Subject: Small robot for taking sample cabbages

Hello,

We harvest Chinese cabbage under contract and build our own field equipment. Before we send a crew, we cut a few heads across the field to judge ripeness and yield. We want a small field robot that drives astride a ridge, harvests one head at a time and brings the heads back. We will build one a year.

The heads are 80 to 130 mm across, up to 195 mm tall and up to 1.4 kg, on roots up to 31 mm thick. More than 130 N of squeeze bruises them. The stump may stand at most 20 mm above the soil. Ridges are 100 mm high and up to 340 mm wide at the foot, with level, drained furrows 350 mm wide between them.

It should bring back four heads, 6 kg at most, with nobody attending. They must lie in our nesting crates, 400 x 400 x 75 mm. Loaded, it should drive at 0.25 m/s or more and work for 2.5 hours, drawing 90 W on average. Our chargers are for 24 V, but there is no mains at the field, so it should also regain charge there. The operator watches from the headland.

It travels in a van: at most 1.8 m long, 0.95 m wide and 1.0 m high, and no more than 55 kg empty, for two people to lift. It works outdoors in dew, spray and mud. People walk beside it, so emergency stops to ISO 13850 must be in reach at the body and at the cutting end.

Our workshop has what you would expect: welding, machining, sheet work, woodwork and plastic printing. Outside firms do castings, mouldings, heat treatment, grinding, circuit boards and coatings.

Regards,
Field Equipment Manager

The designer's answer:

## What the ridge and the head dictate

A head stands on soil 100 mm up. With a stump of 17 mm, the top of the tallest one is at 100 + 17 + 195 = 312 mm. Everything that passes over it must stay above that, yet the cutter must nearly touch the ridge. So the picker is a separate unit in front, hinged to the body.

The load cases are:

- **Lift:** 25 N m. A head 319 mm ahead of the hinge takes 1.4 × 9.81 × 0.319 = 4.4 N m. The rest covers a 9 kg picker (estimate) with its centre as far as 230 mm ahead.
- **Cut:** 260 N at each of two edges, an assumption to be tested on real roots.
- **Drive:** 47 kg loaded. With a rolling resistance of 0.15, that is 47 × 9.81 × 0.15 = 69 N.

## Four choices that set the layout

| Question | Chosen | Rejected, and why |
|---|---|---|
| Cutting | Two blades closing like shears | One blade pushes the root sideways with 260 N, while a jaw holds with about 45 N. A spinning disc runs on after a stop and throws stones at people beside it |
| Lifting the picker | Stub shafts at both sides, chained to one jackshaft | A central push rod stands in the heads' path. A rod at one side twists the picker |
| Reaching the crate | Sweeper and short belt | Jaws that carry the head back need slides of about 460 mm on both sides |
| Four heads in 400 mm crates | Two nested crates, the upper one raised when full | Side by side they need 800 mm, and the body is 634 mm inside. In line, the second needs another conveyor |

Crate, stacker and battery stand side by side in the body. The crate therefore lies 76 mm and the picker 50 mm towards the near side.

## Getting over the head, then down to the root

The robot approaches with the picker 4 degrees down. The cross bar's underside is then at 335 mm, about 23 mm above the tallest head. As the head comes out behind the bar, the picker goes to 8 degrees down and its skid rides on the ridge. The shear plane is then 17 mm above the soil.

The 40 W double-worm motor gives 25 N m, and 40 N m at peak. It holds its position without a brake. The sprockets have a pitch radius of 21.4 mm, so the peak pull is 40 / 0.0214 = 1,870 N if one chain takes it all. An 06B chain breaks at about 8,900 N.

The 12 mm shafts are weakest at the keyway, where a 9.5 mm core remains. There 16 × 40,000 / (π × 9.5³) = 238 MPa of shear, or 412 MPa equivalent. That is too much for normalised C45, so the stub shafts and jackshaft are 42CrMo4. They must be quenched and tempered, to yield at 750 MPa or more; fatigue at the keyways is to be worked out. Jack screws and shoulder screws take the chain pull by form, because slot nuts alone would hold only by friction.

## Cutting without bruising

A 1,200 N screw actuator pushes a yoke, whose two links spread against 50 mm cranks. With the blades shut, each crank gets 44.8 N m. At the stem, 115 mm from the pivot, that is 388 N. With the blades 33 degrees closed, where they meet a 31 mm root, it is about 335 N. The stroke of 50 mm takes 50 / 12 = 4.2 s.

The blades are 5.6 mm thick, with a 0.2 mm gap and relieved tips, so they ride onto each other. Open, their edges lie between prong and skid.

Each jaw has its own servo, so the middle stays free. At 3 N m it presses with 3 / 0.066 = 45 N on a 130 mm head. If the pad's middle meets a small head at the end of its travel, the lever is about 43 mm and the force 70 N. The servo's 6 N m peak would give 140 N there, so its current limit is set to two thirds of the stall current. That leaves 4 N m, or 4 / 0.043 = 93 N.

## From stump to crate

The picker rises 20 degrees. The belt, which climbs 10 degrees when the picker is level, then falls 10 degrees to the rear. The sweeper pushes the head over a printed ramp onto the belt. Its three rubber fingers pass 8 mm over the shut blades and 17 mm over the ramp. With the sweeper up they point upwards, clear of a tall head. With the picker level again, the belt needs 13.7 × (sin 10° + 0.4 cos 10°) = 8 N, and its motor gives 1.5 / 0.02 = 75 N. Belt speed is 0.15 m/s.

The crates slope 4 degrees, so the first head rolls aside. A self-locking Tr8x2 screw, rated for 200 N, raises the upper crate by 255 mm. The design load on the fork is 60 N.

## Wheels and grip

Two rear wheels of 170 mm drive and steer by their speed difference; casters run in front. Each wheel needs 69 × 0.085 / 2 = 2.9 N m and has 6 N m. At 34 r/min the robot does 0.30 m/s.

## Materials and processes for one machine a year

Nothing here justifies a mould or a die.

| Pieces | Material | Process, and what it asks |
|---|---|---|
| Frame, prongs, bars | 6063-T6 slotted profile | Sawn square; holes drilled, joints bracketed |
| Plates | 6061-T6 | Laser cut flat; threads and countersinks afterwards |
| Shelf, slider bed, board case | 5052-H32 | Laser cut and folded, 2 mm inside radius |
| Covers | Acrylic, 2.5 mm | Laser cut; rounded corners, 6.5 mm holes at the frame for growth |
| Axles; lift shafts | C45; 42CrMo4 | Turned, keyways milled; lift shafts from quenched and tempered bar |
| Hubs | 7075-T6 | Turned, keyway broached |
| Blades | Stainless 420 | Laser cut, hardened to 52 HRC, ground |
| Skid | Stainless 304, 2 mm | Laser cut and folded |
| Pins, small shafts; bushes | Stainless 303; phosphor bronze | Turned |
| Belt rollers | Acetal | Turned, with a crown |
| Jaws, ramp, saddle, seats, stands | PA12 | Nylon powder printing; free shapes, inserts for threads |
| Pads and seals | Foam | Laser cut |
| Sweeper fingers | Rubber, 10 mm | Cut from sheet, holes punched |
| Clevis, nut block, jack blocks | 6061-T6 | Milled, or sawn and drilled |
| Sweeper gear; pinion | 6061-T6; stainless 303 | Hobbed |
| Circuit boards | FR4 | Made outside |

Motors, bearings, chains, belt, wheels, slides, battery, camera and solar panel are bought.

## Power, cables and stops

The battery holds 24 × 12 = 288 Wh; the work takes 90 × 2.5 = 225 Wh. A 45 W solar panel is the lid over the electrics. Latching stops on the roof and at the picker's nose lie in series with the door switch. Any of them drops the contactor that feeds the drives, while the logic stays on.

The boards sit in a closed case, with cables leaving at the rear. Five of the picker's cables pass a clamp, leave by the front window and hang in a loop near the lift axis. The other two come down behind the front panel on the far side.

## Assembly and service

1. Build the frame, with slot nuts slid in first, then the casters, axles and wheel motors.
2. Fit the lower crate, stacker, battery, shelf and jackshaft, then the roof frame and front panel.
3. Build the picker on the bench and screw its bearing blocks to the legs and posts.
4. Add side panels, chains and wheels, then the solar panel, roof and door.

Two screws free the solar panel. The belt is laced, so it comes off without stripping the picker. Crates are emptied through the rear door.

## Check against the brief

| Target | Verdict |
|---|---|
| Head 130 × 195 mm | To be tested: 5 mm each side in the 140 mm channel; a square-shouldered head keeps about 2 mm from bar and skid |
| Head 80 mm across | To be tested: swung back, the sweeper's lower rod is about 100 mm above the belt's nose, 100 − 80 = 20 mm over a small head that lies there, and alone might ride over it. The rubber fingers therefore reach down to 46 mm above the belt, 80 − 46 = 34 mm below such a head's top; whether they push it on without bending away is to be tested |
| Root 31 mm | To be tested: 335 to 388 N against an assumed 260 N |
| Squeeze up to 130 N | To be tested: 70 N at 3 N m and 93 N at the servo's current limit; without the limit its peak would give 140 N |
| Stump up to 20 mm | Met on an even ridge, 17 mm in the middle and 17 + 15.5 × sin 8° = 19 mm at the rear of a 31 mm root; missed on a clod, where the skid's tip may rise by 14 mm and the cut, 283 mm ahead of the hinge, by 283 × sin 2° = 10 mm, which leaves 19 + 10 = 29 mm at the rear of the root. The control must therefore leave standing any head that would be cut above 20 mm and back out to try another row, because the crate hangs too low to drive over a head; whether the height sensor shows the skid's rise closely enough is to be tested |
| Ridge foot 340 mm | Met: 187 mm from the row to a caster swung inwards, 170 needed |
| Furrow 350 mm | Met: far tyre 461 mm from the row, next ridge at 520 |
| Four heads, 6 kg, unattended | Capacity met: two heads, 2 × 130 = 260 mm, side by side in each 400 mm crate; hand-over to be tested, control software not in the model yet |
| Heads from across the field | Missed beyond the row ends: the crate hangs about 130 mm up and heads reach 312 mm, so only the first four in a row can be taken. The body must be raised by more than 312 − 130 = 182 mm and also made less tall, because 0.89 + 0.18 = 1.07 m is over the van's 1.0 m, or the buyer asked whether row ends will do |
| 0.25 m/s | 0.30 m/s by gearing; grip to be tested |
| 2.5 h at 90 W | Met on capacity when new, 288 / 90 = 3.2 h; that the work draws no more than 90 W isn't shown and needs an energy sum over all drives and electronics |
| Charge in the field | Met in sun; 225 / 45 = 5 h at full output for one run |
| 24 V chargers | Met only if they suit a lithium iron phosphate battery, 29.2 V at 4 A; to be checked |
| Watching from the headland | Radio camera fitted; range to be tested |
| 1.8 × 0.95 × 1.0 m | Met: 1.64 m with picker and sweeper at full reach, 0.82 m, 0.89 m |
| 55 kg | Estimated 41 kg; to be weighed |
| Dew, spray, mud | To be tested; the front window is open and needs a curtain, and the belt and sweeper motors need sealed covers |
| ISO 13850 | Missed as drawn: two stops fitted, but both lack the yellow background and must get one. Reach from the near side and performance level c are to be worked out, then tested |

Weak spots that stay open:

- The robot must be steered onto each head within 5 mm. The row camera's steering must be shown to hold that, or the channel widened.
- Only about 38% of the weight is on the driven wheels (estimate). They then need a grip of 69 / 175 = 0.39, which is marginal on loose soil. More weight must move onto them, or the tyres need deeper tread.
- The lift chains must be set alike. If one goes slack, the other side's post bearing sees about 2.6 kN at peak, slightly above the static rating of about 2.4 kN that is usual for its size. Stronger post bearings must go in before release.

## Closing blades within reach of a hand

No trip bar guards the blades while they close, and that I don't accept. Before release, guards and an interlocked gate must keep hands from the edges, and the lift must be reckoned again, down to its post bearings, because its 25 N m leaves no room for their weight. Whether the gate can shut between one head and the next in the row, clear of the sweeper, is to be tested. Until then the protection of hands at the blades is missed: the model doesn't have the guards, the gate or a lift reckoned for their weight.

design.py (build123d, millimetres) builds the pieces and their assembly, and ends with product, the parts list, where each made piece names the folder of its shop programs. Its other words: bodies: what moves as one, the first standing still; joins: how the copies of a body hold; joints: a tree, each at 0 in the pose drawn; stops: copies that meet at the end of a range; loops: pins that close a linkage; couples: gears, screws, belts and cables; rolls: how it runs on the floor; cables: drawn only; order: each copy with the way it comes from, and how far; show: about six seconds of the product at work; along: threaded on before the wire is fixed; carries: the load of its use; yearly: how many are made in a year; spec: the ratings, loads, sizes and flows of such a product; drives: what moves each axis; tools: tool points with their payload. Part 1 of 5:

FILE: design.py
"""Ridge-straddling Chinese cabbage harvesting robot. It drives toward -y; y = 0 is the front face of the posts."""

from collections import defaultdict
from math import acos, atan2, cos, degrees, hypot, pi, radians, sin, sqrt, tan

from build123d import *


# ---------------------------------------------------------------- sizes
# Stock and clearance holes
PANEL_T, SHEET_T, PLATE_T, THICK_T, BEND_R = 2.5, 1.5, 5, 6, 2
M3_HOLE, M4_HOLE, M5_HOLE, M6_HOLE = 3.4, 4.5, 5.5, 6.6
M6_CLOSE, COUNTERSINK, STANDOFF_HOLE, CLINCH_HOLE, M5_WASHER_T, M6_WASHER_T = 6.1, 11.2, 4.2, 5.4, 1, 1.6
TAPPING_HOLE, TAPPING_PILOT, CROSS_PIN_D = 3.8, 2.8, 3
LEAD_IN, PRINT_LEAD_IN = 0.3, 0.8
EDGE_BREAK = 0.3  # on the cut edges of plates and bars that a hand meets
PANEL_HOLE = 6.5  # leaves the acrylic room to grow on the frame
PITCH = {3: 0.5, 4: 0.7, 5: 0.8, 6: 1, 12: 1, 22: 1}

# Slotted profile, series 20 with slot 6 and a bore for M5
BAR, HALF = 20, 10
SLOT_W, LIP_T, CAVITY_W, CAVITY_WALL, SLOT_DEPTH, BORE_D, BAR_R = 6.2, 1.8, 11, 1.6, 6.1, 4.2, 1
END_THREAD = 14
BRACKET_L, BRACKET_W, BRACKET_T, BRACKET_HOLE = 28, 19, 3, 18

# Frame
SKIN_X = 337
WIDTH = 2 * (SKIN_X + PANEL_T)
POST_X = SKIN_X - HALF
INNER_X = POST_X - HALF
FRONT_Y, REAR_Y, SIDE_RAIL_L = HALF, 570, 730
RAIL_Z = 104
DECK_Z = RAIL_Z + 2 * BAR
POST_L = 660
TOP_Z = DECK_Z + POST_L
ROOF_Z = TOP_Z + 2 * BAR
ROOF_FRONT, ROOF_REAR = 418, 630
LEG_X, LEG_L = 274, 330
SILL_Z, MID_Z = 535, 646
BEAM_TOP = MID_Z + HALF + BAR
WINDOW_POST_X = 15
TAIL_X, TAIL_END = 265, 1060
SLEEPERS_Y = (178, 690)
FLOOR_Z, SHELF_Z = DECK_Z + BAR, MID_Z + HALF
SHELF_TOP = SHELF_Z + SHEET_T
LIFT_BAR_BORES = (MID_Z - BAR, MID_Z)

# Shafts of 12 with keys to DIN 6885, pillow blocks KP001, chain ISO 606 06B
SHAFT_D, SHAFT_PLAY = 12, 0.02
KEY_W, KEY_L, LONG_KEY_L, KEY_DEPTH, KEY_TOP = 4, 18, 36, 2.5, 7.8
BLOCK_H, BLOCK_PITCH, BLOCK_L, BLOCK_W, BLOCK_FOOT = 19, 56, 71, 16, 6.5
RING_D, RING_SET_Z = 18, 7.5
CHAIN_PITCH, CHAIN_ROLLER, CHAIN_INSIDE, CHAIN_W, CHAIN_H = 9.525, 6.35, 5.72, 11, 8.2
SPROCKET_TEETH, SPROCKET_T, SPROCKET_L, SPROCKET_HUB, SPROCKET_SET_Z = 14, 5.3, 20, 30, 14
SPROCKET_R = CHAIN_PITCH / 2 / sin(radians(180 / SPROCKET_TEETH))

# Wheels and their drives
WHEEL_D, TYRE_W, RIM_D, WHEEL_HUB_L = 170, 44, 136, 24
AXLE_Y, AXLE_Z = 620, RAIL_Z - BLOCK_H
WHEEL_SPROCKET_X = 351
WHEEL_X = WHEEL_SPROCKET_X + SPROCKET_L
AXLE_X0, AXLE_X1, AXLE_THREAD = TAIL_X - 12, WHEEL_X + WHEEL_HUB_L, 13
WHEEL_SPAN, WHEEL_MOTOR_Z = 17, 185  # a span is counted in chain pitches
WHEEL_MOTOR_Y = AXLE_Y - sqrt((WHEEL_SPAN * CHAIN_PITCH) ** 2 - (WHEEL_MOTOR_Z - AXLE_Z) ** 2)
WORM_R, WORM_W, WORM_OFFSET, WORM_CAN_D, WORM_SCREWS = 30, 48, 27, 45, 36
WHEEL_CAN_L, LIFT_CAN_L, ENCODER_L = 90, 110, 14
MOTOR_PLATE_SCREWS = [(y, DECK_Z - HALF) for y in (415, 490, 565)]
CASTER_D, CASTER_W, CASTER_TRAIL, CASTER_TOP_T, CASTER_SCREWS = 75, 24, 26, 2.5, (POST_X - LEG_X, 38)
CASTER_X, CASTER_Y, CASTER_H = (POST_X + LEG_X) / 2, FRONT_Y + CASTER_SCREWS[1] / 2, RAIL_Z - PLATE_T
CASTER_TAP = (LEG_X, FRONT_Y + CASTER_SCREWS[1])
BUFFER_AT, BUFFER_D, BUFFER_H = (315, -24), 35, 35
CAP_D, CAP_T = 22, 4

# Lift
PIVOT_Y, PIVOT_Z = -BLOCK_H, 395
LIFT_SPAN, JACK_Z = 36, SHELF_TOP + BLOCK_H
JACK_Y = PIVOT_Y + sqrt((LIFT_SPAN * CHAIN_PITCH) ** 2 - (JACK_Z - PIVOT_Z) ** 2)
LIFT_SPROCKET_X = 346  # teeth inboard, close to the bearings
LIFT_END_X = LIFT_SPROCKET_X + SPROCKET_L
JACK_TAKE_UP = 10  # the jackshaft slides along its bars, by more than a pitch of each chain
JACK_BLOCK, JACK_BLOCK_L, JACK_BLOCK_BOLT, JACK_BLOCK_THREAD, JACK_SCREW_H, JACK_SCREW_L = 16, 42, 10, 21, 7, 25
JACK_SCREW_Y = JACK_Y - BLOCK_L / 2 - 4  # its head bears on the pillow block's foot
JACK_BLOCK_Y = JACK_SCREW_Y - JACK_TAKE_UP - 1 - JACK_BLOCK_L
DRIVER_HOLE = 6.6  # lets a driver through the side bars
SHOULDER_D, SHOULDER_L, SHOULDER_THREAD, SHOULDER_Z = 6.5, 25, 9.5, PIVOT_Z - BLOCK_PITCH / 2  # ISO 7379
LIFT_MOTOR_X = INNER_X - PLATE_T
TORQUE_SCREWS = [(JACK_Y + d, MID_Z) for d in (-46, 46)]
CRANK_X, CHEEK_T, CHEEK_WALL = 241, 10, 3
CHEEK_SCREWS = [(10, -38), (-14, -68)]
HUB_D, HUB_L, HUB_FLANGE_D, HUB_FLANGE_T, HUB_CIRCLE_R, HUB_SET_Z = 24, 28, 46, 6, 17.5, 23
STUB_X0 = CRANK_X - HUB_FLANGE_T

# Picker; its x is counted from the middle of the row
ROW_X = -50
PRONG_X, PRONG_Z, PRONG_TIP, PRONG_END = 80, 180, -398, 40
PLATE_X = PRONG_X + HALF
PLATE_OUT = PLATE_X + PLATE_T
PLATE_FRONT = -245
STEM_Y = -338
PRONG_NUTS_Y = (-140, 20)
GUIDE_SLOPE, GUIDE_L, GUIDE_START, GUIDE_SCREWS = 15, 385, (-235, 235), (45, 200, 340)
FLAP_SLOPE, FLAP_TOP, FLAP_L, FLAP_X0, FLAP_X1 = 55, -24, 165, 48, 233
FLAP_BARS, FLAP_SCREWS_X = (45, 98), (62, 218)
REAR_OUTRIGGER = (20, 352)
TOP_BAR_X, TOP_BAR_Z, TOP_BAR_FRONT, TOP_BAR_L, TOP_BAR_SCREWS_Y = PLATE_OUT + HALF, 355, -455, 260, (-235, -207)
CROSS_BAR_L, CROSS_BAR_Y, CROSS_BAR_Z = 320, TOP_BAR_FRONT + HALF, TOP_BAR_Z + BAR  # it lies on the top bars
HEIGHT_SENSOR_X, HEIGHT_SENSOR_OUT = 142, 9  # it looks down on the ridge beside the heads
BOX_Y, BOX_Z, BOX_L, BOX_H, BOX_T, BOX_SCREWS = -150, 329, 84, 62, 36, [(-182, 322), (-150, 306)]
BOX_INLETS, BOX_OUTLETS, GLAND_D, GLAND_L = (-30, -15, 0, 15, 30), (-27, -9, 9, 27), 11, 9
STATION_AT, STATION_SIZE, STATION_T = (-166, 314), 50, 44  # the stop at the nose
CONDUIT_AT, CONDUIT_HOLE, CONDUIT_D, CONDUIT_BORE = (72, 180), 16, 18, 12

# Belt
NOSE_Y, BELT_SLOPE, BELT_CENTRES, BELT_W, BELT_T = -232, 10, 360, 124, 2
CLEATS, CLEAT_H, CLEAT_T, CLEAT_W, CLEAT_GAP = 12, 12, 4, 90, 16  # the cleats pass on both sides of the actuator's rod
NOSE_D, DRIVE_D, ROLLER_L, CROWN, CROWN_FLAT = 32, 40, 132, 0.5, 60
BEARING_BORE, BEARING_D, BEARING_W, BEARING_SHOULDER = 8, 22, 7, 11  # 608
BEARING_FLOAT = 0.8  # room behind the nose roller's near bearing, as the roller grows more than its axle when warm
ROLLER_BORE, NOSE_AXLE_L, COLLAR_BORE, COLLAR_L = 18, 2 * (PRONG_X - HALF) - 1, 8.1, PRONG_X - HALF - ROLLER_L / 2
DRIVE_SHAFT_D, DRIVE_BORE, DRIVE_NECK_D, DRIVE_L, DRIVE_PIN_X, DRIVE_SHAFT_ENDS = 8, 8.1, 30, 152, 71, (-120, 133)
FLANGE_BEARING_PITCH, FLANGE_BEARING_FOOT, FLANGE_SET_Z = 37, 4, 12  # KFL08
TENSIONER_T, TENSIONER_W, TENSIONER_ENDS, TENSIONER_SCREWS, TAKE_UP = 8, 46, (-85, 26), (-72, -46), 10  # along the belt from the drive roller
PLATE_END, JACK_LUG, JACK_SIDE = -30, (-22, -10), 15
JAW_COUPLING_X, JAW_COUPLING_D, JAW_COUPLING_L, BELT_MOTOR_X = 119, 25, 30, 160
BED_T, BED_ENDS, BED_FLANGES, BED_H, BED_SCREWS, BED_SCREW_DROP = 1.5, (30, 340), (85, 275), 20, (100, 260), 12
BED_SLOPE = BELT_SLOPE + degrees(atan2((DRIVE_D - NOSE_D) / 2, BELT_CENTRES))
BED_WINDOW, BED_WINDOWS = (84, 30), [(u, v) for u in (85, 185, 285) for v in (-38, 38)]

# Ramp from the blades to the belt's nose; its edge is a notch that clears the standing head
RAMP_R, RAMP_SLOPE, RAMP_Z, RAMP_LIP, RAMP_ENDS, RAMP_SCREW_Y = 67, 50, 166, 1.5, (-312, -244), -276
RAMP_GAP, BELT_WANDER = 1.5, (ROLLER_L - BELT_W) / 2
RAMP_CREST_R, RAMP_CREST_Z = 77, 174  # blunts the crest in front of the cleats to a land of 2 or more

# Cutter
SHEAR_Z, BLADE_T, BLADE_BEVEL = 159, 5.6, 30  # ground on both faces from plate of 6
BLADE_GAP = 0.2  # less than the pivots' end play: under load the flat faces slide on each other, as in shears
BLADE_Y, BLADE_L, EDGE_X, EDGE_FROM, BLADE_BACK = -255, 138, -6, 80, (9, 7)  # open, all of the edge lies between prong and skid
TIP_RELIEF, TIP_SLOPE = 1.2, 7  # the tips cross first, and ride onto each other
CRANK_R, STROKE, LINK_L, YOKE_X = 50, 50, 132, 20  # the yoke spreads the cranks like a toggle
CRANK_Y, LINK_OUT = BLADE_Y + CRANK_R, PRONG_X - YOKE_X
YOKE_Y = CRANK_Y + sqrt(LINK_L ** 2 - LINK_OUT ** 2)
SHUT_SPAN = hypot(LINK_OUT, YOKE_Y - STROKE - BLADE_Y)
BLADE_SWING = degrees(acos((CRANK_R ** 2 + SHUT_SPAN ** 2 - LINK_L ** 2) / (2 * CRANK_R * SHUT_SPAN)) + acos(LINK_OUT / SHUT_SPAN)) - 90
PIN_D, PIN_FLATS, PIN_HEAD_D, PIN_HEAD_T, PIN_END_PLAY = 10, 14, 16, 4, 0.3
PIN_PLAY = 0.07  # a bush closes by 0.03 when it is pressed in
BUSH_D, BUSH_PRESS, BUSH_FLANGE_D = 14, 0.04, 22
BUSH_L = 2 * BLADE_T + BLADE_GAP
BUSH_Z = SHEAR_Z - BUSH_L / 2
PIN_L = BUSH_L + PIN_END_PLAY
SPACER_L = PRONG_Z - HALF - BUSH_Z - PIN_L
LINK_Z = BUSH_Z - PLATE_T
YOKE_Z, YOKE_W, YOKE_ENDS = LINK_Z - 1 - THICK_T, 68, (-32, 12)
RAM_EYE_Y, RAM_ROD, RAM_TUBE, RAM_LUG_T, TIE_Y = 50, 16, 26, 12, 78
RAM_Z = YOKE_Z + THICK_T + RAM_LUG_T / 2
CLEVIS_W, CLEVIS_EAR_W, CLEVIS_H, CLEVIS_L, CLEVIS_SCREW_X = 52, 22, 30, 28, 19
CLEVIS_GAP, CLEVIS_FLOOR, CLEVIS_LEAD_IN, CLEVIS_EYE = RAM_LUG_T + 0.2, 7, 1, TIE_Y - HALF - RAM_EYE_Y
SADDLE_T, SADDLE_SCREWS_Y, SADDLE_RAIL, SADDLE_LEDGE, SADDLE_PLAY = 16, (-140, -60), 8, 4.5, 0.3
SKID_T, SKID_ENDS, SKID_EARS_Y, SKID_EAR_W, SKID_NOSE_L, SKID_NOSE_SLOPE = 2, (-393, -295), (-380, -304), 18, 18, 45
SKID_Z = BUSH_Z - 1 - SKID_T
THROAT_R, THROAT_FLARE = 16, 25  # for a root of up to 31

# Jaws
JAW_X, JAW_Y, JAW_OPEN, JAW_SHUT, GRIP_Y = 114, -262, 36, 22, STEM_Y + 10  # open, the sweeper passes between them
HEAD_R, PAD_T, PAD_H, PAD_ARC, JAW_WALL, JAW_T = 65, 6, 40, 50, 4, 6
SERVO_L, SERVO_W, SERVO_H, SERVO_NOSE, SERVO_EAR_Z, SERVO_EAR_T, SERVO_HOLES = 65, 30, 48, 15, 36, 3, (17, 75)
SERVO_Z, HORN_TOP, HORN_CIRCLE_R = 185, 54, 10
CRADLE_T, CRADLE_SCREWS_Y = 18, (-188, -166)
CRADLE_Z = SERVO_Z + SERVO_EAR_Z - CRADLE_T / 2

# Sweeper
SWEEP_Y, SWEEP_Z, SWEEP_D, SWEEP_HALF = -380, 376, 8, 108
SWEEP_UP, SWEEP_BACK = -60, 108  # up, the arms lie against the cross bar; back, the rods are over the belt's nose
SWEEP_RODS = [(-80, -124), (-117, -124)]
SWEEP_FINGERS_X, SWEEP_FINGER_T, SWEEP_FINGER_TIP = (-40, 0, 40), 10, (-168, -107)  # back, they hang beside a small head; on the way they pass 8 over the blades
SWEEP_ARM_X, SWEEP_ARM_W, SWEEP_ELBOWS, SWEEP_HUB_D, SWEEP_BLOCK_H, SWEEP_ROD_L = 72, 10, (-45, -80), 16, 16, 176
SWEEP_BEARING_SCREWS = 36
MODULE, PINION_TEETH, GEAR_TEETH, GEAR_X, GEAR_W, GEAR_HUB_L, BACKLASH = 1, 20, 60, 79, 7, 7, 0.1  # beside the heads' way
GEAR_CENTRES, SWEEP_MOTOR_X, SWEEP_MOTOR_LEAN = MODULE * (PINION_TEETH + GEAR_TEETH) / 2, 73, 75
SWEEP_MOTOR_Y, SWEEP_MOTOR_Z = SWEEP_Y - GEAR_CENTRES * sin(radians(SWEEP_MOTOR_LEAN)), SWEEP_Z + GEAR_CENTRES * cos(radians(SWEEP_MOTOR_LEAN))
SMALL_MOTOR_D, SMALL_MOTOR_L, SMALL_MOTOR_SCREWS, SMALL_MOTOR_BOSS = 25, 72, 17, 10
MOUNT_WALL, MOUNT_SLEEVE, MOUNT_SCREWS_X = 4, 12, (-20, 12)
SMALL_MOTOR_SHAFT_D, SMALL_MOTOR_SHAFT, GEARMOTOR_SHAFT_D = 6, 20, 8
GEARMOTOR_D, GEARMOTOR_L, GEARMOTOR_SCREWS, GEARMOTOR_BOSS, GEARMOTOR_SHAFT = 37, 108, 31, 14, 25

# Stacker and battery
CRATE_X, CRATE_Y, CRATE_L, CRATE_H = -76, 374, 400, 75  # square; each takes two heads of 130 x 195 side by side
CRATE_TILT = 4  # toward the near side, so that the first head rolls out of the way of the second
CRATE_RIM, CRATE_RIM_H, CRATE_WALL, CRATE_TAPER = 12, 6, 2, 7
CRATE_Z, NESTING = 130, 28  # the lower crate hangs in seats; the upper one hangs in it on the fork, its rim below the belt's end
RIM_UNDER, CRATE_PLAY = CRATE_H - CRATE_RIM_H, 1
SEAT_L, SEAT_W, SEAT_LIP = 34, 16, 4
FORK_X, FORK_PLATE_Z, FORK_WINDOW = 127, (195, 245), (38, 24)
FORK_TOP = CRATE_Z + (RIM_UNDER + NESTING) / cos(radians(CRATE_TILT)) + (FORK_X - PLATE_T - CRATE_X) * tan(radians(CRATE_TILT))
ARM_T, ARM_H, ARM_Y, ARM_SCREWS, ARM_THREAD = 8, 20, 195, (5, 16), 13
SLIDE_H, SLIDE_L, SLIDE_Z, SLIDE_BLOCK_Z, SLIDE_BLOCK_PITCH = 13, 345, 178, 215, 20  # MGN12
SLIDE_HOLES = range(10, SLIDE_L, 25)
COLUMN_X, COLUMNS_Y = FORK_X + SLIDE_H + HALF, (CRATE_Y - 85, CRATE_Y + 85)
BASE_Z = FLOOR_Z + PLATE_T
STACK_TRAVEL, SCREW_X, SCREW_LEAD = 255, 147, 2  # Tr8x2; heads pass under the raised crate, whose floor is 240 below the shelf
END_STOP_SCREWS, SENSOR_D, SENSOR_L, SENSOR_OUT, SENSOR_GAP = (22, 38), 12, 45, 17, 2
NUT_BLOCK_L, NUT_BLOCK_W, NUT_BLOCK_H, NUT_BLOCK_SCREWS, NUT_D, NUT_SCREWS = 34, 36, 16, 26, 10.2, 16
NUT_HOLE, NUT_THREAD, NUT_BLOCK_THREAD = 10.5, 8, 11
COUPLING_D, COUPLING_L = 19, 25
COUPLING_Z = SHELF_TOP - GEARMOTOR_SHAFT - COUPLING_L / 2
BATTERY_AT, BATTERY_SIZE, BATTERY_RODS = (222, 466), (77, 181, 167), 92
BATTERY_CURB, POLE_X, POLE_Y, POLE_D, POLE_H, POLE_CAP_H = 16, 22, 72, 14, 6, {-1: 12, 1: 24}
FLOOR_X0, FLOOR_X1 = 131, 279
FLOOR_SCREWS = [(x, y) for y in (SLEEPERS_Y[0], REAR_Y) for x in (SCREW_X, FLOOR_X1 - 12)]

# Covers
OPENING_Z, LEG_FOOT_Z, WINDOW = 422, 140, (-245, 30, 525, 782)
SKIRT_Z, FLARE_Z = 160, 620
SIDE_SCREWS = {"front": (254, 556, 683), "rear": (257, 348, 505, 680, TOP_Z - HALF), "roof": (432, 610)}
FRONT_SCREWS = {"top": (-300, 0, 300), "leg rail": (-300, -120, 300), "leg": (165,), "post": (500, 600)}
ROOF_RAILS_Y, PANEL_SCREWS_X = {"roof front": ROOF_FRONT + HALF, "roof rear": REAR_Y}, (-260, 0, 260)
DOOR_X, DOOR_Z0, DOOR_Z1, HINGES_Z, HINGE_SCREWS, KNOB_AT = 312, 175, 632, (270, 540), 28, (303, 450)
STRIKE_D, STRIKE_T, CATCH_SCREWS = 24, 3.5, 56
VENT, VENT_PITCH = (60, 8), (70, 16)
HINGE_X, HINGE_Y, HINGE_DOOR_X = -315, REAR_Y + HALF + 9, -301
SOLAR_X0, SOLAR_X1, SOLAR_Y0, SOLAR_Y1, SOLAR_T, SOLAR_RIM = -350, 400, -12, 412, 20, 12
SOLAR_FLANGE, SOLAR_FLANGE_T, RIVET_NUT_D, RIVET_NUT_L = 30, 2, 7, 11
SOLAR_REAR_Y, SEAL_H, SEAL_T = SOLAR_Y1 - SOLAR_FLANGE / 2, 18, 5
HOOK_X, HOOK_REACH, LUG_Y, LUG_W, LUG_H, LUG_T = 230, 5, 350, 22, 18, 9
LOOM_X, LOOM_Z, LOOM_PITCH, LOOM_CABLES, CLAMP_H, CLAMP_SCREWS, CLAMP_SQUEEZE = -2, 722, 7, (4, 6, 6, 6, 5), 9, 50, 0.6
CAMERA_AT, CAMERA_SCREWS, CAMERA_REACH, CAMERA_DOME_D, CAMERA_BALL_D, CAMERA_BALL_Z = (135, 738), (56, 44), 122, 116, 88, -58
ROW_CAMERA_AT, ROW_CAMERA_SCREWS = (139, 596), 34
STOP_AT, ISOLATOR_AT, SWITCH_D, SWITCH_L = (200, 465), (125, 475), 22, 42  # IEC 60947-5-1 mounting hole
CHARGE_AT = (120, 686)
DISPLAY_AT, DISPLAY_SIZE, DISPLAY_SCREWS = (-25, 500), (200, 115, 10), (170, 85)

# Shelf
SHELF_Y0, SHELF_Y1, SHELF_LIP, SHELF_SCREWS_Y = 25, 478, 16, (45, 310, 450)
BOARD_T, STANDOFF_L, BOARD_MARGIN = 1.6, 10, 5
BOARD_Z = SHELF_TOP + STANDOFF_L
DRIVER_SIZE, DRIVERS_AT = (170, 90), [(-205, 90), (165, 90)]
DRIVER_PLUGS = {"supply": (-58, 35), "ribbon": (0, 36), **{f"motor {k + 1}": (38 * k - 57, -36) for k in range(4)}}
CONTROLLER_SIZE, CONTROLLER_AT = (130, 90), (-20, 90)
CONTROLLER_PLUGS = {"near ribbon": (-55, 0), "far ribbon": (55, 0), "supply": (-46, 37), "stop": (-27, 37), "door": (-16, 37), "contactor": (0, 37), "precharge": (16, 37), "computer": (34, 37),
                    "servos": (30, -14), "lower switch": (16, -37), "upper switch": (32, -37)}
NEAR, CONTROLLER, FAR = -1, 0, 1
CASE_AT, CASE_SIZE, CASE_H, CASE_T, CASE_SEAM, PAN_RELIEF = (-20, 95), (552, 128), 57, 1, 0.2, 1
CASE_POSTS, CASE_POST_L = [(x, y) for x in (-243, -102, 62, 203) for y in (39, 143)], 60
LID_SIZE, LID_H, LID_T, LID_Z = (560, 136), 11, 0.8, SHELF_TOP + CASE_T + CASE_POST_L
FOAM_T, GASKET_W = 6, 9
CABLE_Z, CABLE_NOTCHES, CABLE_SEAL_Z = 703, ((-286, -140), (-74, 40), (98, 230)), 684
CASE_CABLES = {  # board and plug: the cable's diameter, and how far to the side of its plug it leaves the case
    (NEAR, "supply"): (8, 0), (NEAR, "motor 1"): (7, -16), (NEAR, "motor 2"): (6, 0), (NEAR, "motor 3"): (6, 0), (NEAR, "motor 4"): (5, 0),
    (FAR, "supply"): (8, 0), (FAR, "motor 1"): (7, 16), (FAR, "motor 2"): (5, 0), (FAR, "motor 3"): (7, 0), (FAR, "motor 4"): (3, 0),
    **{(CONTROLLER, name): way for name, way in {"supply": (4, 0), "stop": (4, 0), "door": (3, 0), "contactor": (4, 0), "precharge": (3, 0), "computer": (4, 0),
                                                 "lower switch": (3, 9), "servos": (4, 14), "upper switch": (3, 21)}.items()}}
UNITS = {  # place, size of the case; each has two lugs along x
    "Vision computer": ((-230, 320), (100, 80, 35)), "Converter 12 V": ((-90, 310), (60, 45, 22)), "Converter 7 V": ((20, 310), (60, 45, 22)),
    "Charge controller": ((-220, 425), (110, 65, 28)), "Terminal block": ((-50, 410), (110, 30, 20)),
    "Contactor": ((66, 420), (40, 40, 45)), "Precharge relay": ((210, 388), (50, 36, 30)), "Fuse holder": ((225, 435), (55, 24, 26)), "Servo fuse": ((20, 250), (55, 24, 26))}
UNIT_LUG = 8
SHELF_WINDOWS = [((-20, 91), (540, 84)), ((-213, 212), (100, 112)), ((-80, 217), (100, 122)), ((82, 193), (200, 74)), ((132, 254), (120, 28)), ((240, 318), (124, 84)), ((-5, 364), (210, 44)),
                 ((-45, 448), (160, 26)), ((97, 309), (46, 46)), *((UNITS[name][0], (84, 52)) for name in ("Vision computer", "Charge controller"))]
SHELF_WAYS, SHELF_WAY_D = [(-285, 225), (225, 225)], 24

X, Y, Z = Vector(1, 0, 0), Vector(0, 1, 0), Vector(0, 0, 1)
BASE = (Align.CENTER, Align.CENTER, Align.MIN)
SIDES = {-1: "near", 1: "far"}


# ---------------------------------------------------------------- shared features
def turned(u, v, angle):
    """A point of a plane, turned about its origin."""
    return u * cos(radians(angle)) - v * sin(radians(angle)), u * sin(radians(angle)) + v * cos(radians(angle))


def grid(du, dv, at=(0, 0)):
    """The four corners of a rectangular hole pattern."""
    return [(at[0] + i * du / 2, at[1] + j * dv / 2) for i in (-1, 1) for j in (-1, 1)]


def on_flap(down, out=0):
    """y and z of a point that lies down the flap's slope from the lift axis, and out from its underside."""
    dy, dz = turned(-down, out, FLAP_SLOPE)
    return PIVOT_Y + dy, PIVOT_Z + dz


def on_guide(along):
    """y and z of a point on a guide bar's axis."""
    dy, dz = turned(along, 0, GUIDE_SLOPE)
    return GUIDE_START[0] + dy, GUIDE_START[1] + dz


def on_crate(across, up):
    """x and z of a point that lies across the lower crate from the middle of its underside."""
    dx, dz = turned(across, up, CRATE_TILT)
    return CRATE_X + dx, CRATE_Z + dz


def on_belt(along, up=0, angle=BELT_SLOPE):
    """y and z of a point that lies along the belt from the nose roller's axis, and above that line."""
    dy, dz = turned(along, up, angle)
    return NOSE_Y + dy, PRONG_Z + dz


DRIVE_Y, DRIVE_Z = on_belt(BELT_CENTRES)
OUTRIGGERS = [*(on_flap(s, -HALF) for s in FLAP_BARS), REAR_OUTRIGGER]
LIFT_CHAIN_ANGLE = degrees(atan2(JACK_Z - PIVOT_Z, JACK_Y - PIVOT_Y))
WHEEL_CHAIN_ANGLE = degrees(atan2(WHEEL_MOTOR_Z - AXLE_Z, WHEEL_MOTOR_Y - AXLE_Y))
HUB_SCREWS = [turned(HUB_CIRCLE_R, 0, LIFT_CHAIN_ANGLE + 45 + 90 * k) for k in range(4)]


def outline(points, radius=0):
    """A face through corner points, its corners rounded."""
    area = sum(a[0] * b[1] - a[1] * b[0] for a, b in zip(points, [*points[1:], points[0]]))
    face = Face(Wire.make_polygon([Vector(*p) for p in (points if area > 0 else points[::-1])]))
    return face.fillet_2d(radius, face.vertices()) if radius else face


def belted(circles):
    """The face inside a string drawn round circles (u, v, radius), listed anticlockwise."""
    pairs = list(zip(circles, [*circles[1:], circles[0]]))
    ways = []
    for (u, v, r), (p, q, s) in pairs:
        lean = (r - s) / hypot(p - u, q - v)
        ways.append(degrees(atan2(q - v, p - u) - atan2(sqrt(1 - lean * lean), lean)))
    rim = lambda c, angle: Vector(c[0], c[1]) + Vector(*turned(c[2], 0, angle))
    edges = []
    for k, (a, b) in enumerate(pairs):
        sweep = (ways[k] - ways[k - 1]) % 360
        edges += [Edge.make_three_point_arc(rim(a, ways[k - 1]), rim(a, ways[k - 1] + sweep / 2), rim(a, ways[k])), Edge.make_line(rim(a, ways[k]), rim(b, ways[k]))]
    return Face(Wire(edges))


def section(points):
    """A half section through (radius, z), to revolve about z."""
    return Plane.XZ * outline(points)


def rod(d, start, way, length):
    """A cylinder from a point along a direction: a boss to add or a hole to take away."""
    return Solid.make_cylinder(d / 2, length, Plane(origin=start, z_dir=way))


def block(x0, x1, y0, y1, z0, z1):
    return Solid.make_box(x1 - x0, y1 - y0, z1 - z0, Plane((x0, y0, z0)))


def holes(points, d):
    """Through holes along z in the part that is being built."""
    add([rod(d, (u, v, -500), Z, 1000) for u, v in points], mode=Mode.SUBTRACT)


def lead_in(d, mouth, inward, size=LEAD_IN):
    """Chamfers the mouth of a bore in the part that is being built."""
    add(Solid.make_cone(d / 2 + size, d / 2, size, Plane(origin=mouth, z_dir=inward)), mode=Mode.SUBTRACT)


def pocket_rim(face):
    """The edges of the largest opening in a face."""
    return max(face.inner_wires(), key=lambda wire: wire.length).edges()


def hexagon(flats):
    return outline([turned(flats / sqrt(3), 0, 60 * k) for k in range(6)])


def flange(t, height, angle=90):
    """The section of a sheet's edge that is bent up, from where the bend starts on its underside. Bent square, it would stand that high."""
    outer = BEND_R + t
    with BuildSketch() as s:
        with Locations((0, outer)):
            Circle(outer)
            Circle(BEND_R, mode=Mode.SUBTRACT)
            add(outline([(0, 0), (0, -2 * outer), turned(0, -2 * outer, angle)]), mode=Mode.INTERSECT)
            add(outline([turned(u, v, angle) for u, v in ((0, -BEND_R), (0, -outer), (height - outer, -outer), (height - outer, -BEND_R))]))
    return s.sketch


def keyed_bore(z0, z1):
    """A 12 mm bore with its keyway toward +x."""
    return [rod(SHAFT_D, (0, 0, z0), Z, z1 - z0), block(0, KEY_TOP, -KEY_W / 2, KEY_W / 2, z0, z1)]


# ---------------------------------------------------------------- profiles
def profile_section(cells):
    """Corner points of a 20 x 20 or 20 x 40 section: its outline, its inner cavity (if any) and its bores."""
    floor = CAVITY_W / 2 - (SLOT_DEPTH - LIP_T - CAVITY_WALL)
    flank = [(SLOT_W / 2, HALF), (SLOT_W / 2, HALF - LIP_T), (CAVITY_W / 2, HALF - LIP_T), (CAVITY_W / 2, HALF - LIP_T - CAVITY_WALL), (floor, HALF - SLOT_DEPTH)]
    slot = flank + [(-u, v) for u, v in reversed(flank)]
    centres = [BAR * k - HALF * (cells - 1) for k in range(cells)]
    rim = []
    for angle, row in ((0, centres[-1:]), (90, centres[::-1]), (180, centres[:1]), (270, centres)):
        for shape, c in [*((slot, c) for c in row), ([(BAR_R / 2 - HALF, HALF), (-HALF, HALF - BAR_R / 2)], row[-1])]:
            rim += [(turned(u, v, angle)[0], turned(u, v, angle)[1] + c) for u, v in shape]
    quarter = [(HALF - LIP_T, 2.7), (HALF - LIP_T - CAVITY_WALL, 2.7), (floor, SLOT_DEPTH)]
    half = [(u, -v) for u, v in reversed(quarter)] + quarter
    return rim, [half + [(-u, -v) for u, v in half]] * (cells - 1), [(0, c) for c in centres]


# name: length, cells of 20 x 20, tapped ends, cross holes (place along it, direction, diameter, and the countersink where it starts)
PROFILES = {
    "Side rail": (SIDE_RAIL_L, 2, (), ()),
    "Tail rail": (TAIL_END - REAR_Y + HALF, 2, (), ()),
    "Roof rail": (ROOF_REAR - ROOF_FRONT, 2, (), ()),
    "Front beam": (2 * INNER_X, 2, (), ()),
    "Lift bar": (REAR_Y - FRONT_Y - BAR, 2, (0,), [(JACK_BLOCK_Y + JACK_BLOCK_BOLT - BAR, Y, M5_HOLE)]),  # takes the lift chain's pull
    "Post": (POST_L, 1, (), ()),
    "Front post": (POST_L, 1, (), [(SHOULDER_Z - DECK_Z, Y, SHOULDER_D), *((z - DECK_Z, Y, M5_HOLE, COUNTERSINK) for z in LIFT_BAR_BORES)]),
    "Cross rail": (2 * INNER_X, 1, (), ()),
    "Sleeper": (2 * SKIN_X, 1, (), ()),
    "Side bar": (REAR_Y - FRONT_Y - BAR, 1, (), [(LUG_Y - BAR, X, M5_HOLE), *((JACK_Y + s * BLOCK_PITCH / 2 - BAR, Y, DRIVER_HOLE) for s in SIDES)]),
    "Window post": (MID_Z - SILL_Z - BAR, 1, (), ()),
    "Leg rail": (2 * INNER_X, 1, (), [(INNER_X + s * LEG_X, X, M5_HOLE) for s in SIDES]),
    "Leg": (LEG_L, 1, (0, 1), ()),
    "Column": (SHELF_Z - BASE_Z, 1, (0, 1), ()),
    "Prong": (PRONG_END - PRONG_TIP, 1, (), [(NOSE_Y - PRONG_TIP, X, M5_HOLE), (BLADE_Y - PRONG_TIP, Y, M6_CLOSE)]),
    "Prong tie": (2 * PLATE_X, 1, (0, 1), ()),
    "Guide bar": (GUIDE_L, 1, (), ()),
    "Top bar": (TOP_BAR_L, 1, (), ()),
    "Cross bar": (CROSS_BAR_L, 1, (), [*((CROSS_BAR_L / 2 + s * TOP_BAR_X, X, M5_HOLE) for s in SIDES), (CROSS_BAR_L / 2 + HEIGHT_SENSOR_X, X, SENSOR_D + 0.5)]),
    "Near outrigger": (CRANK_X + ROW_X - PLATE_OUT, 1, (0, 1), ()),
    "Far outrigger": (CRANK_X - ROW_X - PLATE_OUT, 1, (0, 1), ()),
}


def make_profile(name):
    length, cells, tapped, cross = PROFILES[name]
    rim, cavities, bores = profile_section(cells)
    with BuildPart() as p:
        extrude(outline(rim), length)
        for cavity in cavities:
            extrude(outline(cavity), length, mode=Mode.SUBTRACT)
        add([rod(BORE_D, (u, v, 0), Z, length) for u, v in bores], mode=Mode.SUBTRACT)
        for end in tapped:
            add([rod(5, (u, v, end * (length - END_THREAD)), Z, END_THREAD) for u, v in bores], mode=Mode.SUBTRACT)
        for z, way, d, *sunk in cross:
            add(rod(d, Z * z - way * BAR, way, 2 * BAR), mode=Mode.SUBTRACT)
            for across in sunk:
                lead_in(d, Z * z - way * HALF, way, (across - d) / 2)
    return p.part


# ---------------------------------------------------------------- covers
def side_screws():
    rows = SIDE_SCREWS
    return {"front": [(FRONT_Y, z) for z in rows["front"]], "rear": [(REAR_Y, z) for z in rows["rear"]],
            "roof": [(y, ROOF_Z - HALF) for y in rows["roof"]]}


def make_side_panel():
    step, notch = ROOF_FRONT - PANEL_T, WHEEL_MOTOR_Z + WORM_R + 8
    with BuildPart() as p:
        extrude(outline([(-PANEL_T, DECK_Z - BAR), (130, SKIRT_Z), (400, SKIRT_Z), (WHEEL_MOTOR_Y - 22, notch), (WHEEL_MOTOR_Y + 22, notch), (592, DECK_Z + 4),
                         (SIDE_RAIL_L, DECK_Z + 4), (ROOF_REAR, FLARE_Z), (ROOF_REAR, ROOF_Z), (step, ROOF_Z), (step, TOP_Z), (-PANEL_T, TOP_Z)], 1.5), PANEL_T)
        holes([*(q for row in side_screws().values() for q in row), (LUG_Y, TOP_Z - HALF)], PANEL_HOLE)
        with BuildSketch():
            with Locations((JACK_Y, JACK_Z)):
                SlotCenterToCenter(JACK_TAKE_UP, SHAFT_D + 4)
        extrude(amount=PANEL_T, mode=Mode.SUBTRACT)
    return p.part


def front_screws():
    rows = FRONT_SCREWS
    return {"top": [(x, TOP_Z - HALF) for x in rows["top"]], "leg rail": [(x, RAIL_Z + LEG_L + HALF) for x in rows["leg rail"]],
            **{f"{SIDES[s]} leg": [(s * LEG_X, z) for z in rows["leg"]] for s in SIDES}, **{f"{SIDES[s]} post": [(s * POST_X, z) for z in rows["post"]] for s in SIDES}}


def make_front_panel():
    leg_in, low, high = LEG_X - HALF, PIVOT_Z - BLOCK_L / 2 - 2, PIVOT_Z + BLOCK_L / 2 + 2
    half = [(leg_in - 4, OPENING_Z), (leg_in - 4, high), (LEG_X + HALF, high), (LEG_X + HALF, low), (leg_in, low), (leg_in, LEG_FOOT_Z),
            (SKIN_X, LEG_FOOT_Z), (SKIN_X, low), (INNER_X, low), (INNER_X, high), (SKIN_X, high), (SKIN_X, TOP_Z)]  # notched round the pillow blocks
    x0, x1, z0, z1 = WINDOW
    with BuildPart() as p:
        extrude(outline(half + [(-x, z) for x, z in reversed(half)], 1.5), PANEL_T)
        extrude(outline([(x0, z0), (x1, z0), (x1, z1), (x0, z1)], 3), PANEL_T, mode=Mode.SUBTRACT)
        holes([q for row in front_screws().values() for q in row], PANEL_HOLE)
        holes(grid(*CAMERA_SCREWS, CAMERA_AT), M4_HOLE)
        holes([(ROW_CAMERA_AT[0] + s * ROW_CAMERA_SCREWS / 2, ROW_CAMERA_AT[1]) for s in SIDES], M3_HOLE)
        holes([CAMERA_AT, ROW_CAMERA_AT], 14)  # cable ways
    return p.part


def make_step_panel():
    with BuildPart() as p:
        extrude(outline(grid(2 * SKIN_X, 0, (0, TOP_Z))[::2] + grid(2 * SKIN_X, 0, (0, ROOF_Z))[::-2], 1.5), PANEL_T)
        holes([(x, ROOF_Z - HALF) for x in PANEL_SCREWS_X], PANEL_HOLE)
    return p.part


def make_roof_panel():
    front = ROOF_FRONT - PANEL_T
    with BuildPart() as p:
        extrude(outline([(-WIDTH / 2, front), (WIDTH / 2, front), (WIDTH / 2, ROOF_REAR), (-WIDTH / 2, ROOF_REAR)], 1.5), PANEL_T)
        holes([(x, y) for x in PANEL_SCREWS_X[::2] for y in ROOF_RAILS_Y.values()], PANEL_HOLE)
        holes([STOP_AT, ISOLATOR_AT], SWITCH_D + 0.4)
        holes(grid(*DISPLAY_SCREWS, DISPLAY_AT), M4_HOLE)
        holes([DISPLAY_AT], 20)
    return p.part


def make_rear_panel():
    x, low = INNER_X - 1, DOOR_Z1 + 3
    with BuildPart() as p:
        extrude(outline([(-x, low), (x, low), (x, ROOF_Z), (-x, ROOF_Z)], 1.5), PANEL_T)
        holes([(u, z) for u in PANEL_SCREWS_X[::2] for z in (MID_Z, ROOF_Z - HALF)], PANEL_HOLE)
        holes([CHARGE_AT], SWITCH_D + 0.4)
        with BuildSketch():  # vents behind the electrics
            with Locations((0, 740)), GridLocations(*VENT_PITCH, 6, 3):
                SlotOverall(*VENT)
        extrude(amount=PANEL_T, mode=Mode.SUBTRACT)
    return p.part


def make_door():
    with BuildPart() as p:
        extrude(outline([(-DOOR_X, DOOR_Z0), (POST_X + 5, DOOR_Z0), (POST_X + 5, DOOR_Z1), (-DOOR_X, DOOR_Z1)], 3), PANEL_T)
        holes([(HINGE_DOOR_X, z + s * HINGE_SCREWS / 2) for z in HINGES_Z for s in SIDES] + [KNOB_AT], M5_HOLE)
        with BuildSketch():  # vents that air the crates, too narrow for a finger
            with Locations((0, (DOOR_Z0 + DOOR_Z1) / 2)), GridLocations(*VENT_PITCH, 8, 25):
                SlotOverall(*VENT)
        extrude(amount=PANEL_T, mode=Mode.SUBTRACT)
    return p.part


def make_flap():
    with BuildPart() as p:
        extrude(outline([(FLAP_X0, -FLAP_TOP), (FLAP_X1, -FLAP_TOP), (FLAP_X1, -FLAP_TOP - FLAP_L), (FLAP_X0, -FLAP_TOP - FLAP_L)], 2), PANEL_T)
        holes([(x, -s) for x in FLAP_SCREWS_X for s in FLAP_BARS], PANEL_HOLE)
    return p.part


def make_solar_hook():
    """Reaches over the solar frame's front flange. Origin: on the top rail's rear slot."""
    under, tip = HALF + SOLAR_FLANGE_T + 0.2, SOLAR_Y0 + SOLAR_FLANGE - HOOK_REACH - BAR
    with BuildPart() as p:
        extrude(Plane.YZ * outline([(0, -HALF), (PLATE_T, -HALF), (PLATE_T, under + PLATE_T), (tip, under + PLATE_T), (tip, under + 1.5), (tip + 1.5, under), (0, under)]), 15, both=True)
        add(rod(M5_HOLE, (0, 0, 0), Y, PLATE_T), mode=Mode.SUBTRACT)
    return p.part


def make_solar_lug():
    """Hangs under the solar frame's rear flange beside a side bar, and takes a screw from outside. Origin: on top, under the flange's nut."""
    boss = LUG_Y - SOLAR_REAR_Y
    with BuildPart() as p:
        add([block(-LUG_W / 2, LUG_W / 2, boss, HALF, -LUG_T, 0), block(-LUG_W / 2, LUG_W / 2, boss - 8, boss + 8, -LUG_H, 0)])
        chamfer(p.edges().filter_by(Axis.Y).filter_by_position(Axis.Z, -LUG_H, -LUG_T), PRINT_LEAD_IN)
        with BuildSketch():
            SlotCenterToCenter(3, M5_HOLE)
        extrude(amount=-LUG_T, mode=Mode.SUBTRACT)
        add(rod(6, (-LUG_W / 2, boss, -HALF), X, LUG_W), mode=Mode.SUBTRACT)  # for an M5 insert from either side
    return p.part


# ---------------------------------------------------------------- plates of the frame
def make_motor_plate():
    (y0, z), (y1, _) = MOTOR_PLATE_SCREWS[0], MOTOR_PLATE_SCREWS[-1]
    with BuildPart() as p:
        extrude(belted([(y0, z, 9), (y1, z, 9), (WHEEL_MOTOR_Y, WHEEL_MOTOR_Z, WORM_R + 4)]), PLATE_T)
        holes(MOTOR_PLATE_SCREWS + grid(WORM_SCREWS, WORM_SCREWS, (WHEEL_MOTOR_Y, WHEEL_MOTOR_Z)), M5_HOLE)
        holes([(WHEEL_MOTOR_Y, WHEEL_MOTOR_Z)], 24.5)
    return p.part


def make_torque_plate():
    with BuildPart() as p:
        extrude(belted([(*TORQUE_SCREWS[0], 9), (*TORQUE_SCREWS[1], 9), (JACK_Y, JACK_Z, WORM_R + 4)]), PLATE_T)
        holes(TORQUE_SCREWS, M5_HOLE)
        with Locations(*[(y, z, PLATE_T) for y, z in grid(WORM_SCREWS, WORM_SCREWS, (JACK_Y, JACK_Z))]):
            CounterSinkHole(M5_HOLE / 2, COUNTERSINK / 2, counter_sink_angle=90)
        holes([(JACK_Y, JACK_Z)], 24.5)
    return p.part


def make_jack_block():
    """Bolted through a lift bar; the screw in its end sets the jackshaft, and holds it against the chain."""
    end = Vector(0, JACK_BLOCK_L, JACK_SCREW_H)
    with BuildPart() as p:
        add(block(-JACK_BLOCK / 2, JACK_BLOCK / 2, 0, JACK_BLOCK_L, 0, JACK_BLOCK))
        holes([(0, JACK_BLOCK_BOLT)], M5_HOLE)
        add([rod(6, end, -Y, JACK_BLOCK_THREAD), rod(5, end, -Y, JACK_BLOCK_THREAD + 3)], mode=Mode.SUBTRACT)
    return p.part


def make_caster_plate():
    """Drawn for the far side, and turned over for the near one."""
    front, rear = BUFFER_AT[1] - 22, CASTER_TAP[1] + HALF
    with BuildPart() as p:
        extrude(outline([(LEG_X - HALF, 0), (BUFFER_AT[0] - 22, front), (SKIN_X, front), (SKIN_X, rear), (LEG_X - HALF, rear)], 5), PLATE_T)
        holes([q for q in grid(*CASTER_SCREWS, (CASTER_X, CASTER_Y)) if q != CASTER_TAP], M5_HOLE)
        holes([CASTER_TAP], 5)
        holes([BUFFER_AT], M6_HOLE)
    return p.part


def floor_taps():
    return {5: [(BATTERY_AT[0] + s * BATTERY_RODS / 2, BATTERY_AT[1]) for s in SIDES], 4: [(SCREW_X, CRATE_Y + s * FLANGE_BEARING_PITCH / 2) for s in SIDES]}


def make_floor_plate():
    y0, y1 = SLEEPERS_Y[0] - HALF, REAR_Y + HALF - 1
    with BuildPart() as p:
        extrude(outline([(FLOOR_X0, y0), (FLOOR_X1, y0), (FLOOR_X1, y1), (FLOOR_X0, y1)], 4), PLATE_T)
        for left, right, front, rear in ((177, 267, 196, 364), (190, 254, 386, 546)):
            extrude(outline([(left, front), (right, front), (right, rear), (left, rear)], 8), PLATE_T, mode=Mode.SUBTRACT)
        holes(FLOOR_SCREWS + [(COLUMN_X, y) for y in COLUMNS_Y], M5_HOLE)
        for d, points in floor_taps().items():
            holes(points, d)
    return p.part


def make_battery_bar():
    with BuildPart() as p:
        with BuildSketch():
            SlotCenterToCenter(BATTERY_RODS, 20)
        extrude(amount=PLATE_T)
        holes([(s * BATTERY_RODS / 2, 0) for s in SIDES], M5_HOLE)
    return p.part


def make_battery_curb():
    """Keeps the battery from sliding; the rods hold it on the floor plate."""
    width, length, _ = BATTERY_SIZE
    with BuildPart() as p:
        with BuildSketch():
            RectangleRounded(width + 7, length + 7, 7)
            SlotCenterToCenter(BATTERY_RODS, 14)
            RectangleRounded(width + 1, length + 1, 4, mode=Mode.SUBTRACT)
        extrude(amount=BATTERY_CURB)
        chamfer(pocket_rim(p.faces().sort_by(Axis.Z)[-1]), PRINT_LEAD_IN)
        holes([(s * BATTERY_RODS / 2, 0) for s in SIDES], M5_HOLE)
    return p.part


def board_holes(size, at=(0, 0)):
    return grid(size[0] - 2 * BOARD_MARGIN, size[1] - 2 * BOARD_MARGIN, at)


BOARD_POSTS = [q for size, at in [(CONTROLLER_SIZE, CONTROLLER_AT), *((DRIVER_SIZE, at) for at in DRIVERS_AT)] for q in board_holes(size, at)]
UNIT_SCREWS = {name: [(at[0] + s * (size[0] / 2 + UNIT_LUG), at[1]) for s in SIDES] for name, (at, size) in UNITS.items()}

def make_shelf():
    """Spans the lift bars, stiffened by a lip at the front and the rear."""
    edge, notch, corner, lip = SKIN_X - 1, LIFT_MOTOR_X - WORM_W - 3, BEND_R + SHEET_T, flange(SHEET_T, SHELF_LIP)
    with BuildPart() as p:
        add(block(-edge, edge, SHELF_Y0 + corner, SHELF_Y1 - corner, 0, SHEET_T))
        for s, y in zip(SIDES, (SHELF_Y0, SHELF_Y1)):
            extrude(Plane((-edge, y - s * corner, 0), Y * s, X * s) * lip, 2 * edge, dir=X)
        extrude(outline([(notch, JACK_Y - 66), (INNER_X + 1, JACK_Y - 66), (INNER_X + 1, JACK_Y + 66), (notch, JACK_Y + 66)], 1), SHEET_T, mode=Mode.SUBTRACT)  # lift motor
        with BuildSketch():
            for at, size in SHELF_WINDOWS:  # air from below
                with Locations(at):
                    RectangleRounded(*size, 8)
            with Locations(*grid(2 * POST_X, BLOCK_PITCH, (0, JACK_Y))):
                SlotCenterToCenter(JACK_TAKE_UP, M5_HOLE, rotation=90)
        extrude(amount=SHEET_T, mode=Mode.SUBTRACT)
        holes([*((s * POST_X, y) for s in SIDES for y in (*SHELF_SCREWS_Y, JACK_BLOCK_Y + JACK_BLOCK_BOLT)), *((COLUMN_X, y) for y in COLUMNS_Y)], M5_HOLE)
        holes([(SCREW_X, CRATE_Y)], GEARMOTOR_BOSS + 0.3)
        holes([(SCREW_X + s * GEARMOTOR_SCREWS / 2, CRATE_Y) for s in SIDES], M3_HOLE)
        holes(SHELF_WAYS, SHELF_WAY_D)
        holes(CASE_POSTS, M4_HOLE)
        holes([q for pair in UNIT_SCREWS.values() for q in pair], CLINCH_HOLE)
    return p.part


def plug(board, name):
    at, (u, v) = (CONTROLLER_AT, CONTROLLER_PLUGS[name]) if board == CONTROLLER else (DRIVERS_AT[board == FAR], DRIVER_PLUGS[name])
    return Vector(at[0] + u, at[1] + v, BOARD_Z + BOARD_T)


def cable_lane(board, name):
    return plug(board, name).X + CASE_CABLES[board, name][1]


def pan_walls(size, t):
    """Each wall of a folded pan: the way it faces, how far out its bend starts, half the bend's length, and how far the wall runs on past the bend."""
    x, y = (length / 2 - BEND_R - t for length in size)
    return [(X, x, y, BEND_R - CASE_SEAM), (Y, y, x, BEND_R + t), (-X, x, y, BEND_R - CASE_SEAM), (-Y, y, x, BEND_R + t)]


def pan(size, height, t):
    """A folded pan round the case's middle. Its corner seams are filled with sealant"""
    wall, corner = flange(t, height), BEND_R + t
    with BuildPart() as p:
        with Locations(CASE_AT):
            Box(size[0] - 2 * corner, size[1] - 2 * corner, t, align=BASE)
        for out, root, half, more in pan_walls(size, t):
            side = Plane(Vector(CASE_AT) + out * root, out, out.cross(Z))
            extrude(side * wall, half, both=True)
            extrude(side * outline([(BEND_R, corner + PAN_RELIEF), (corner, corner + PAN_RELIEF), (corner, height), (BEND_R, height)]), half + more, both=True)
    return p.part


CASE_REAR, NOTCH_FLOOR = CASE_AT[1] + CASE_SIZE[1] / 2, CABLE_Z - 7 - SHELF_TOP


def make_board_case():
    """Keeps rain and dust off the three boards. The cables leave at the rear, away from the window."""
    with BuildPart() as p:
        add(pan(CASE_SIZE, CASE_H, CASE_T))
        add([block(x0, x1, CASE_REAR - CASE_T, CASE_REAR, NOTCH_FLOOR, CASE_H) for x0, x1 in CABLE_NOTCHES], mode=Mode.SUBTRACT)
        holes(BOARD_POSTS, STANDOFF_HOLE)
        holes(CASE_POSTS, M4_HOLE)
    return p.part


def make_case_lid():
    """Drawn upside down; its skirt hangs over the case's walls."""
    with BuildPart() as p:
        add(pan(LID_SIZE, LID_H, LID_T))
        holes([(2 * CASE_AT[0] - x, y) for x, y in CASE_POSTS], M4_HOLE)
    return p.part


def make_lid_gasket():
    """The case's rim sinks into it by a third."""
    length, width = (size + 2 for size in CASE_SIZE)
    with BuildPart() as p:
        with BuildSketch():
            RectangleRounded(length, width, 1)
            RectangleRounded(length - 2 * GASKET_W, width - 2 * GASKET_W, 1, mode=Mode.SUBTRACT)
        extrude(amount=FOAM_T)
        holes([(x - CASE_AT[0], y - CASE_AT[1]) for x, y in CASE_POSTS], GASKET_W)
    return p.part


def make_cable_seal():
    """Closes the notches of the case's rear wall; each cable is pushed down a slit into its hole. Drawn in x and z."""
    left, right, top = CABLE_NOTCHES[0][0] - 6, CABLE_NOTCHES[-1][1] + 6, LID_Z - FOAM_T
    with BuildPart() as p:
        with BuildSketch():
            add(outline([(left, CABLE_SEAL_Z), (right, CABLE_SEAL_Z), (right, top), (left, top)]))
            for key, (d, _) in CASE_CABLES.items():
                with Locations((cable_lane(*key), CABLE_Z)):
                    Circle(d / 2, mode=Mode.SUBTRACT)
                    Rectangle(0.3, top - CABLE_Z, align=(Align.CENTER, Align.MIN), mode=Mode.SUBTRACT)
        extrude(amount=FOAM_T)
    return p.part


def make_loom_stand():
    """Stands on the front beam, and carries the loom clamp above the case's lid."""
    height = LOOM_Z - BEAM_TOP
    with BuildPart() as p:
        with BuildSketch():
            RectangleRounded(CLAMP_SCREWS + 14, BAR - 2, 3)
        extrude(amount=height)
        with BuildSketch(Plane.XZ):
            RectangleRounded(CLAMP_SCREWS - 12, 2 * (height - 8), 6)
        extrude(amount=HALF, both=True, mode=Mode.SUBTRACT)
        holes([(s * CLAMP_SCREWS / 2, 0) for s in SIDES], M5_HOLE)
    return p.part


def loom_x(number):
    return LOOM_PITCH * (len(LOOM_CABLES) // 2 - number)


def make_loom_clamp():
    """Grips the picker's cables on top of the loom stand."""
    with BuildPart() as p:
        with BuildSketch():
            RectangleRounded(CLAMP_SCREWS + 14, BAR - 2, 3)
        extrude(amount=CLAMP_H)
        with BuildSketch(Plane.XZ):
            for number, d in enumerate(LOOM_CABLES):
                with Locations((loom_x(number), 0)):
                    SlotCenterToCenter(d - 2 * CLAMP_SQUEEZE, d, rotation=90)
        extrude(amount=HALF, both=True, mode=Mode.SUBTRACT)
        holes([(s * CLAMP_SCREWS / 2, 0) for s in SIDES], M5_HOLE)
    return p.part


def make_board(size):
    with BuildPart() as p:
        Box(*size, BOARD_T, align=BASE)
        holes(board_holes(size), 3.2)
    return p.part


# ---------------------------------------------------------------- stacker
FORK_HOLES = {"slides": [q for y in COLUMNS_Y for q in grid(SLIDE_BLOCK_PITCH, SLIDE_BLOCK_PITCH, (y, SLIDE_BLOCK_Z))],
              "nut": [(CRATE_Y + s * NUT_BLOCK_SCREWS / 2, SLIDE_BLOCK_Z) for s in SIDES],
              "arms": [(CRATE_Y + s * ARM_Y, FORK_TOP - down) for s in SIDES for down in ARM_SCREWS]}


def make_fork_plate():
    """Drawn in y and z; it hangs on both slides, and its ends clear the seats."""
    (low, high), end, inner = FORK_PLATE_Z, ARM_Y + ARM_T, COLUMNS_Y[1] - CRATE_Y + BAR
    half = [(inner, low), (end - 2 * BAR, FORK_TOP - ARM_H - 2), (end, FORK_TOP - ARM_H - 2), (end, high)]
    with BuildPart() as p:
        extrude(outline([(CRATE_Y + y, z) for y, z in half] + [(CRATE_Y - y, z) for y, z in reversed(half)], 2), PLATE_T)
        with BuildSketch():
            with Locations(*[((CRATE_Y + y) / 2, (low + high) / 2) for y in COLUMNS_Y]):
                RectangleRounded(*FORK_WINDOW, 6)
        extrude(amount=PLATE_T, mode=Mode.SUBTRACT)
        holes(FORK_HOLES["slides"], M3_HOLE)
        holes(FORK_HOLES["nut"] + FORK_HOLES["arms"], M4_HOLE)
    return p.part


def make_fork_arm():
    """Slopes down under the upper crate's rim, with a hook beyond it. Origin: its top edge on the fork plate."""
    hook = (on_crate(-CRATE_L / 2 - CRATE_PLAY, RIM_UNDER + NESTING)[0] - (FORK_X - PLATE_T)) / cos(radians(CRATE_TILT))
    sloping = [(hook, 0), (hook - 3, CRATE_RIM_H), (hook - 9, CRATE_RIM_H), (hook - 9, -ARM_H / 2 + 2), (-2 * BAR, -ARM_H)]
    with BuildPart() as p:
        extrude(outline([(0, 0), *(turned(u, v, CRATE_TILT) for u, v in sloping), (0, -ARM_H)]), ARM_T)
        for d, depth in ((4, ARM_THREAD), (3.3, ARM_THREAD + 3)):
            add([rod(d, (0, -down, ARM_T / 2), -X, depth) for down in ARM_SCREWS], mode=Mode.SUBTRACT)
    return p.part


SEATS_X = {s: round(on_crate(s * (CRATE_L - SEAT_L) / 2, RIM_UNDER)[0]) for s in SIDES}


def make_crate_seat(side):
    """A sloping ledge with a lip, under a corner of the lower crate's rim. Origin: under its screw."""
    edge = CRATE_L / 2 + CRATE_PLAY
    ledge = [(edge - SEAT_L, 0), (edge, 0), (edge + 2, SEAT_LIP), (edge + 5, SEAT_LIP)]
    top = [Vector(on_crate(side * u, RIM_UNDER + v)) - Vector(SEATS_X[side], FLOOR_Z) for u, v in ledge]
    with BuildPart() as p:
        extrude(Plane.XZ * outline([(top[0].X, 0), *((q.X, q.Y) for q in top), (top[-1].X, 0)]), SEAT_W / 2, both=True)
        holes([(0, 0)], M5_HOLE)
        add(rod(10.5, (0, 0, PLATE_T), Z, CRATE_H), mode=Mode.SUBTRACT)
    return p.part
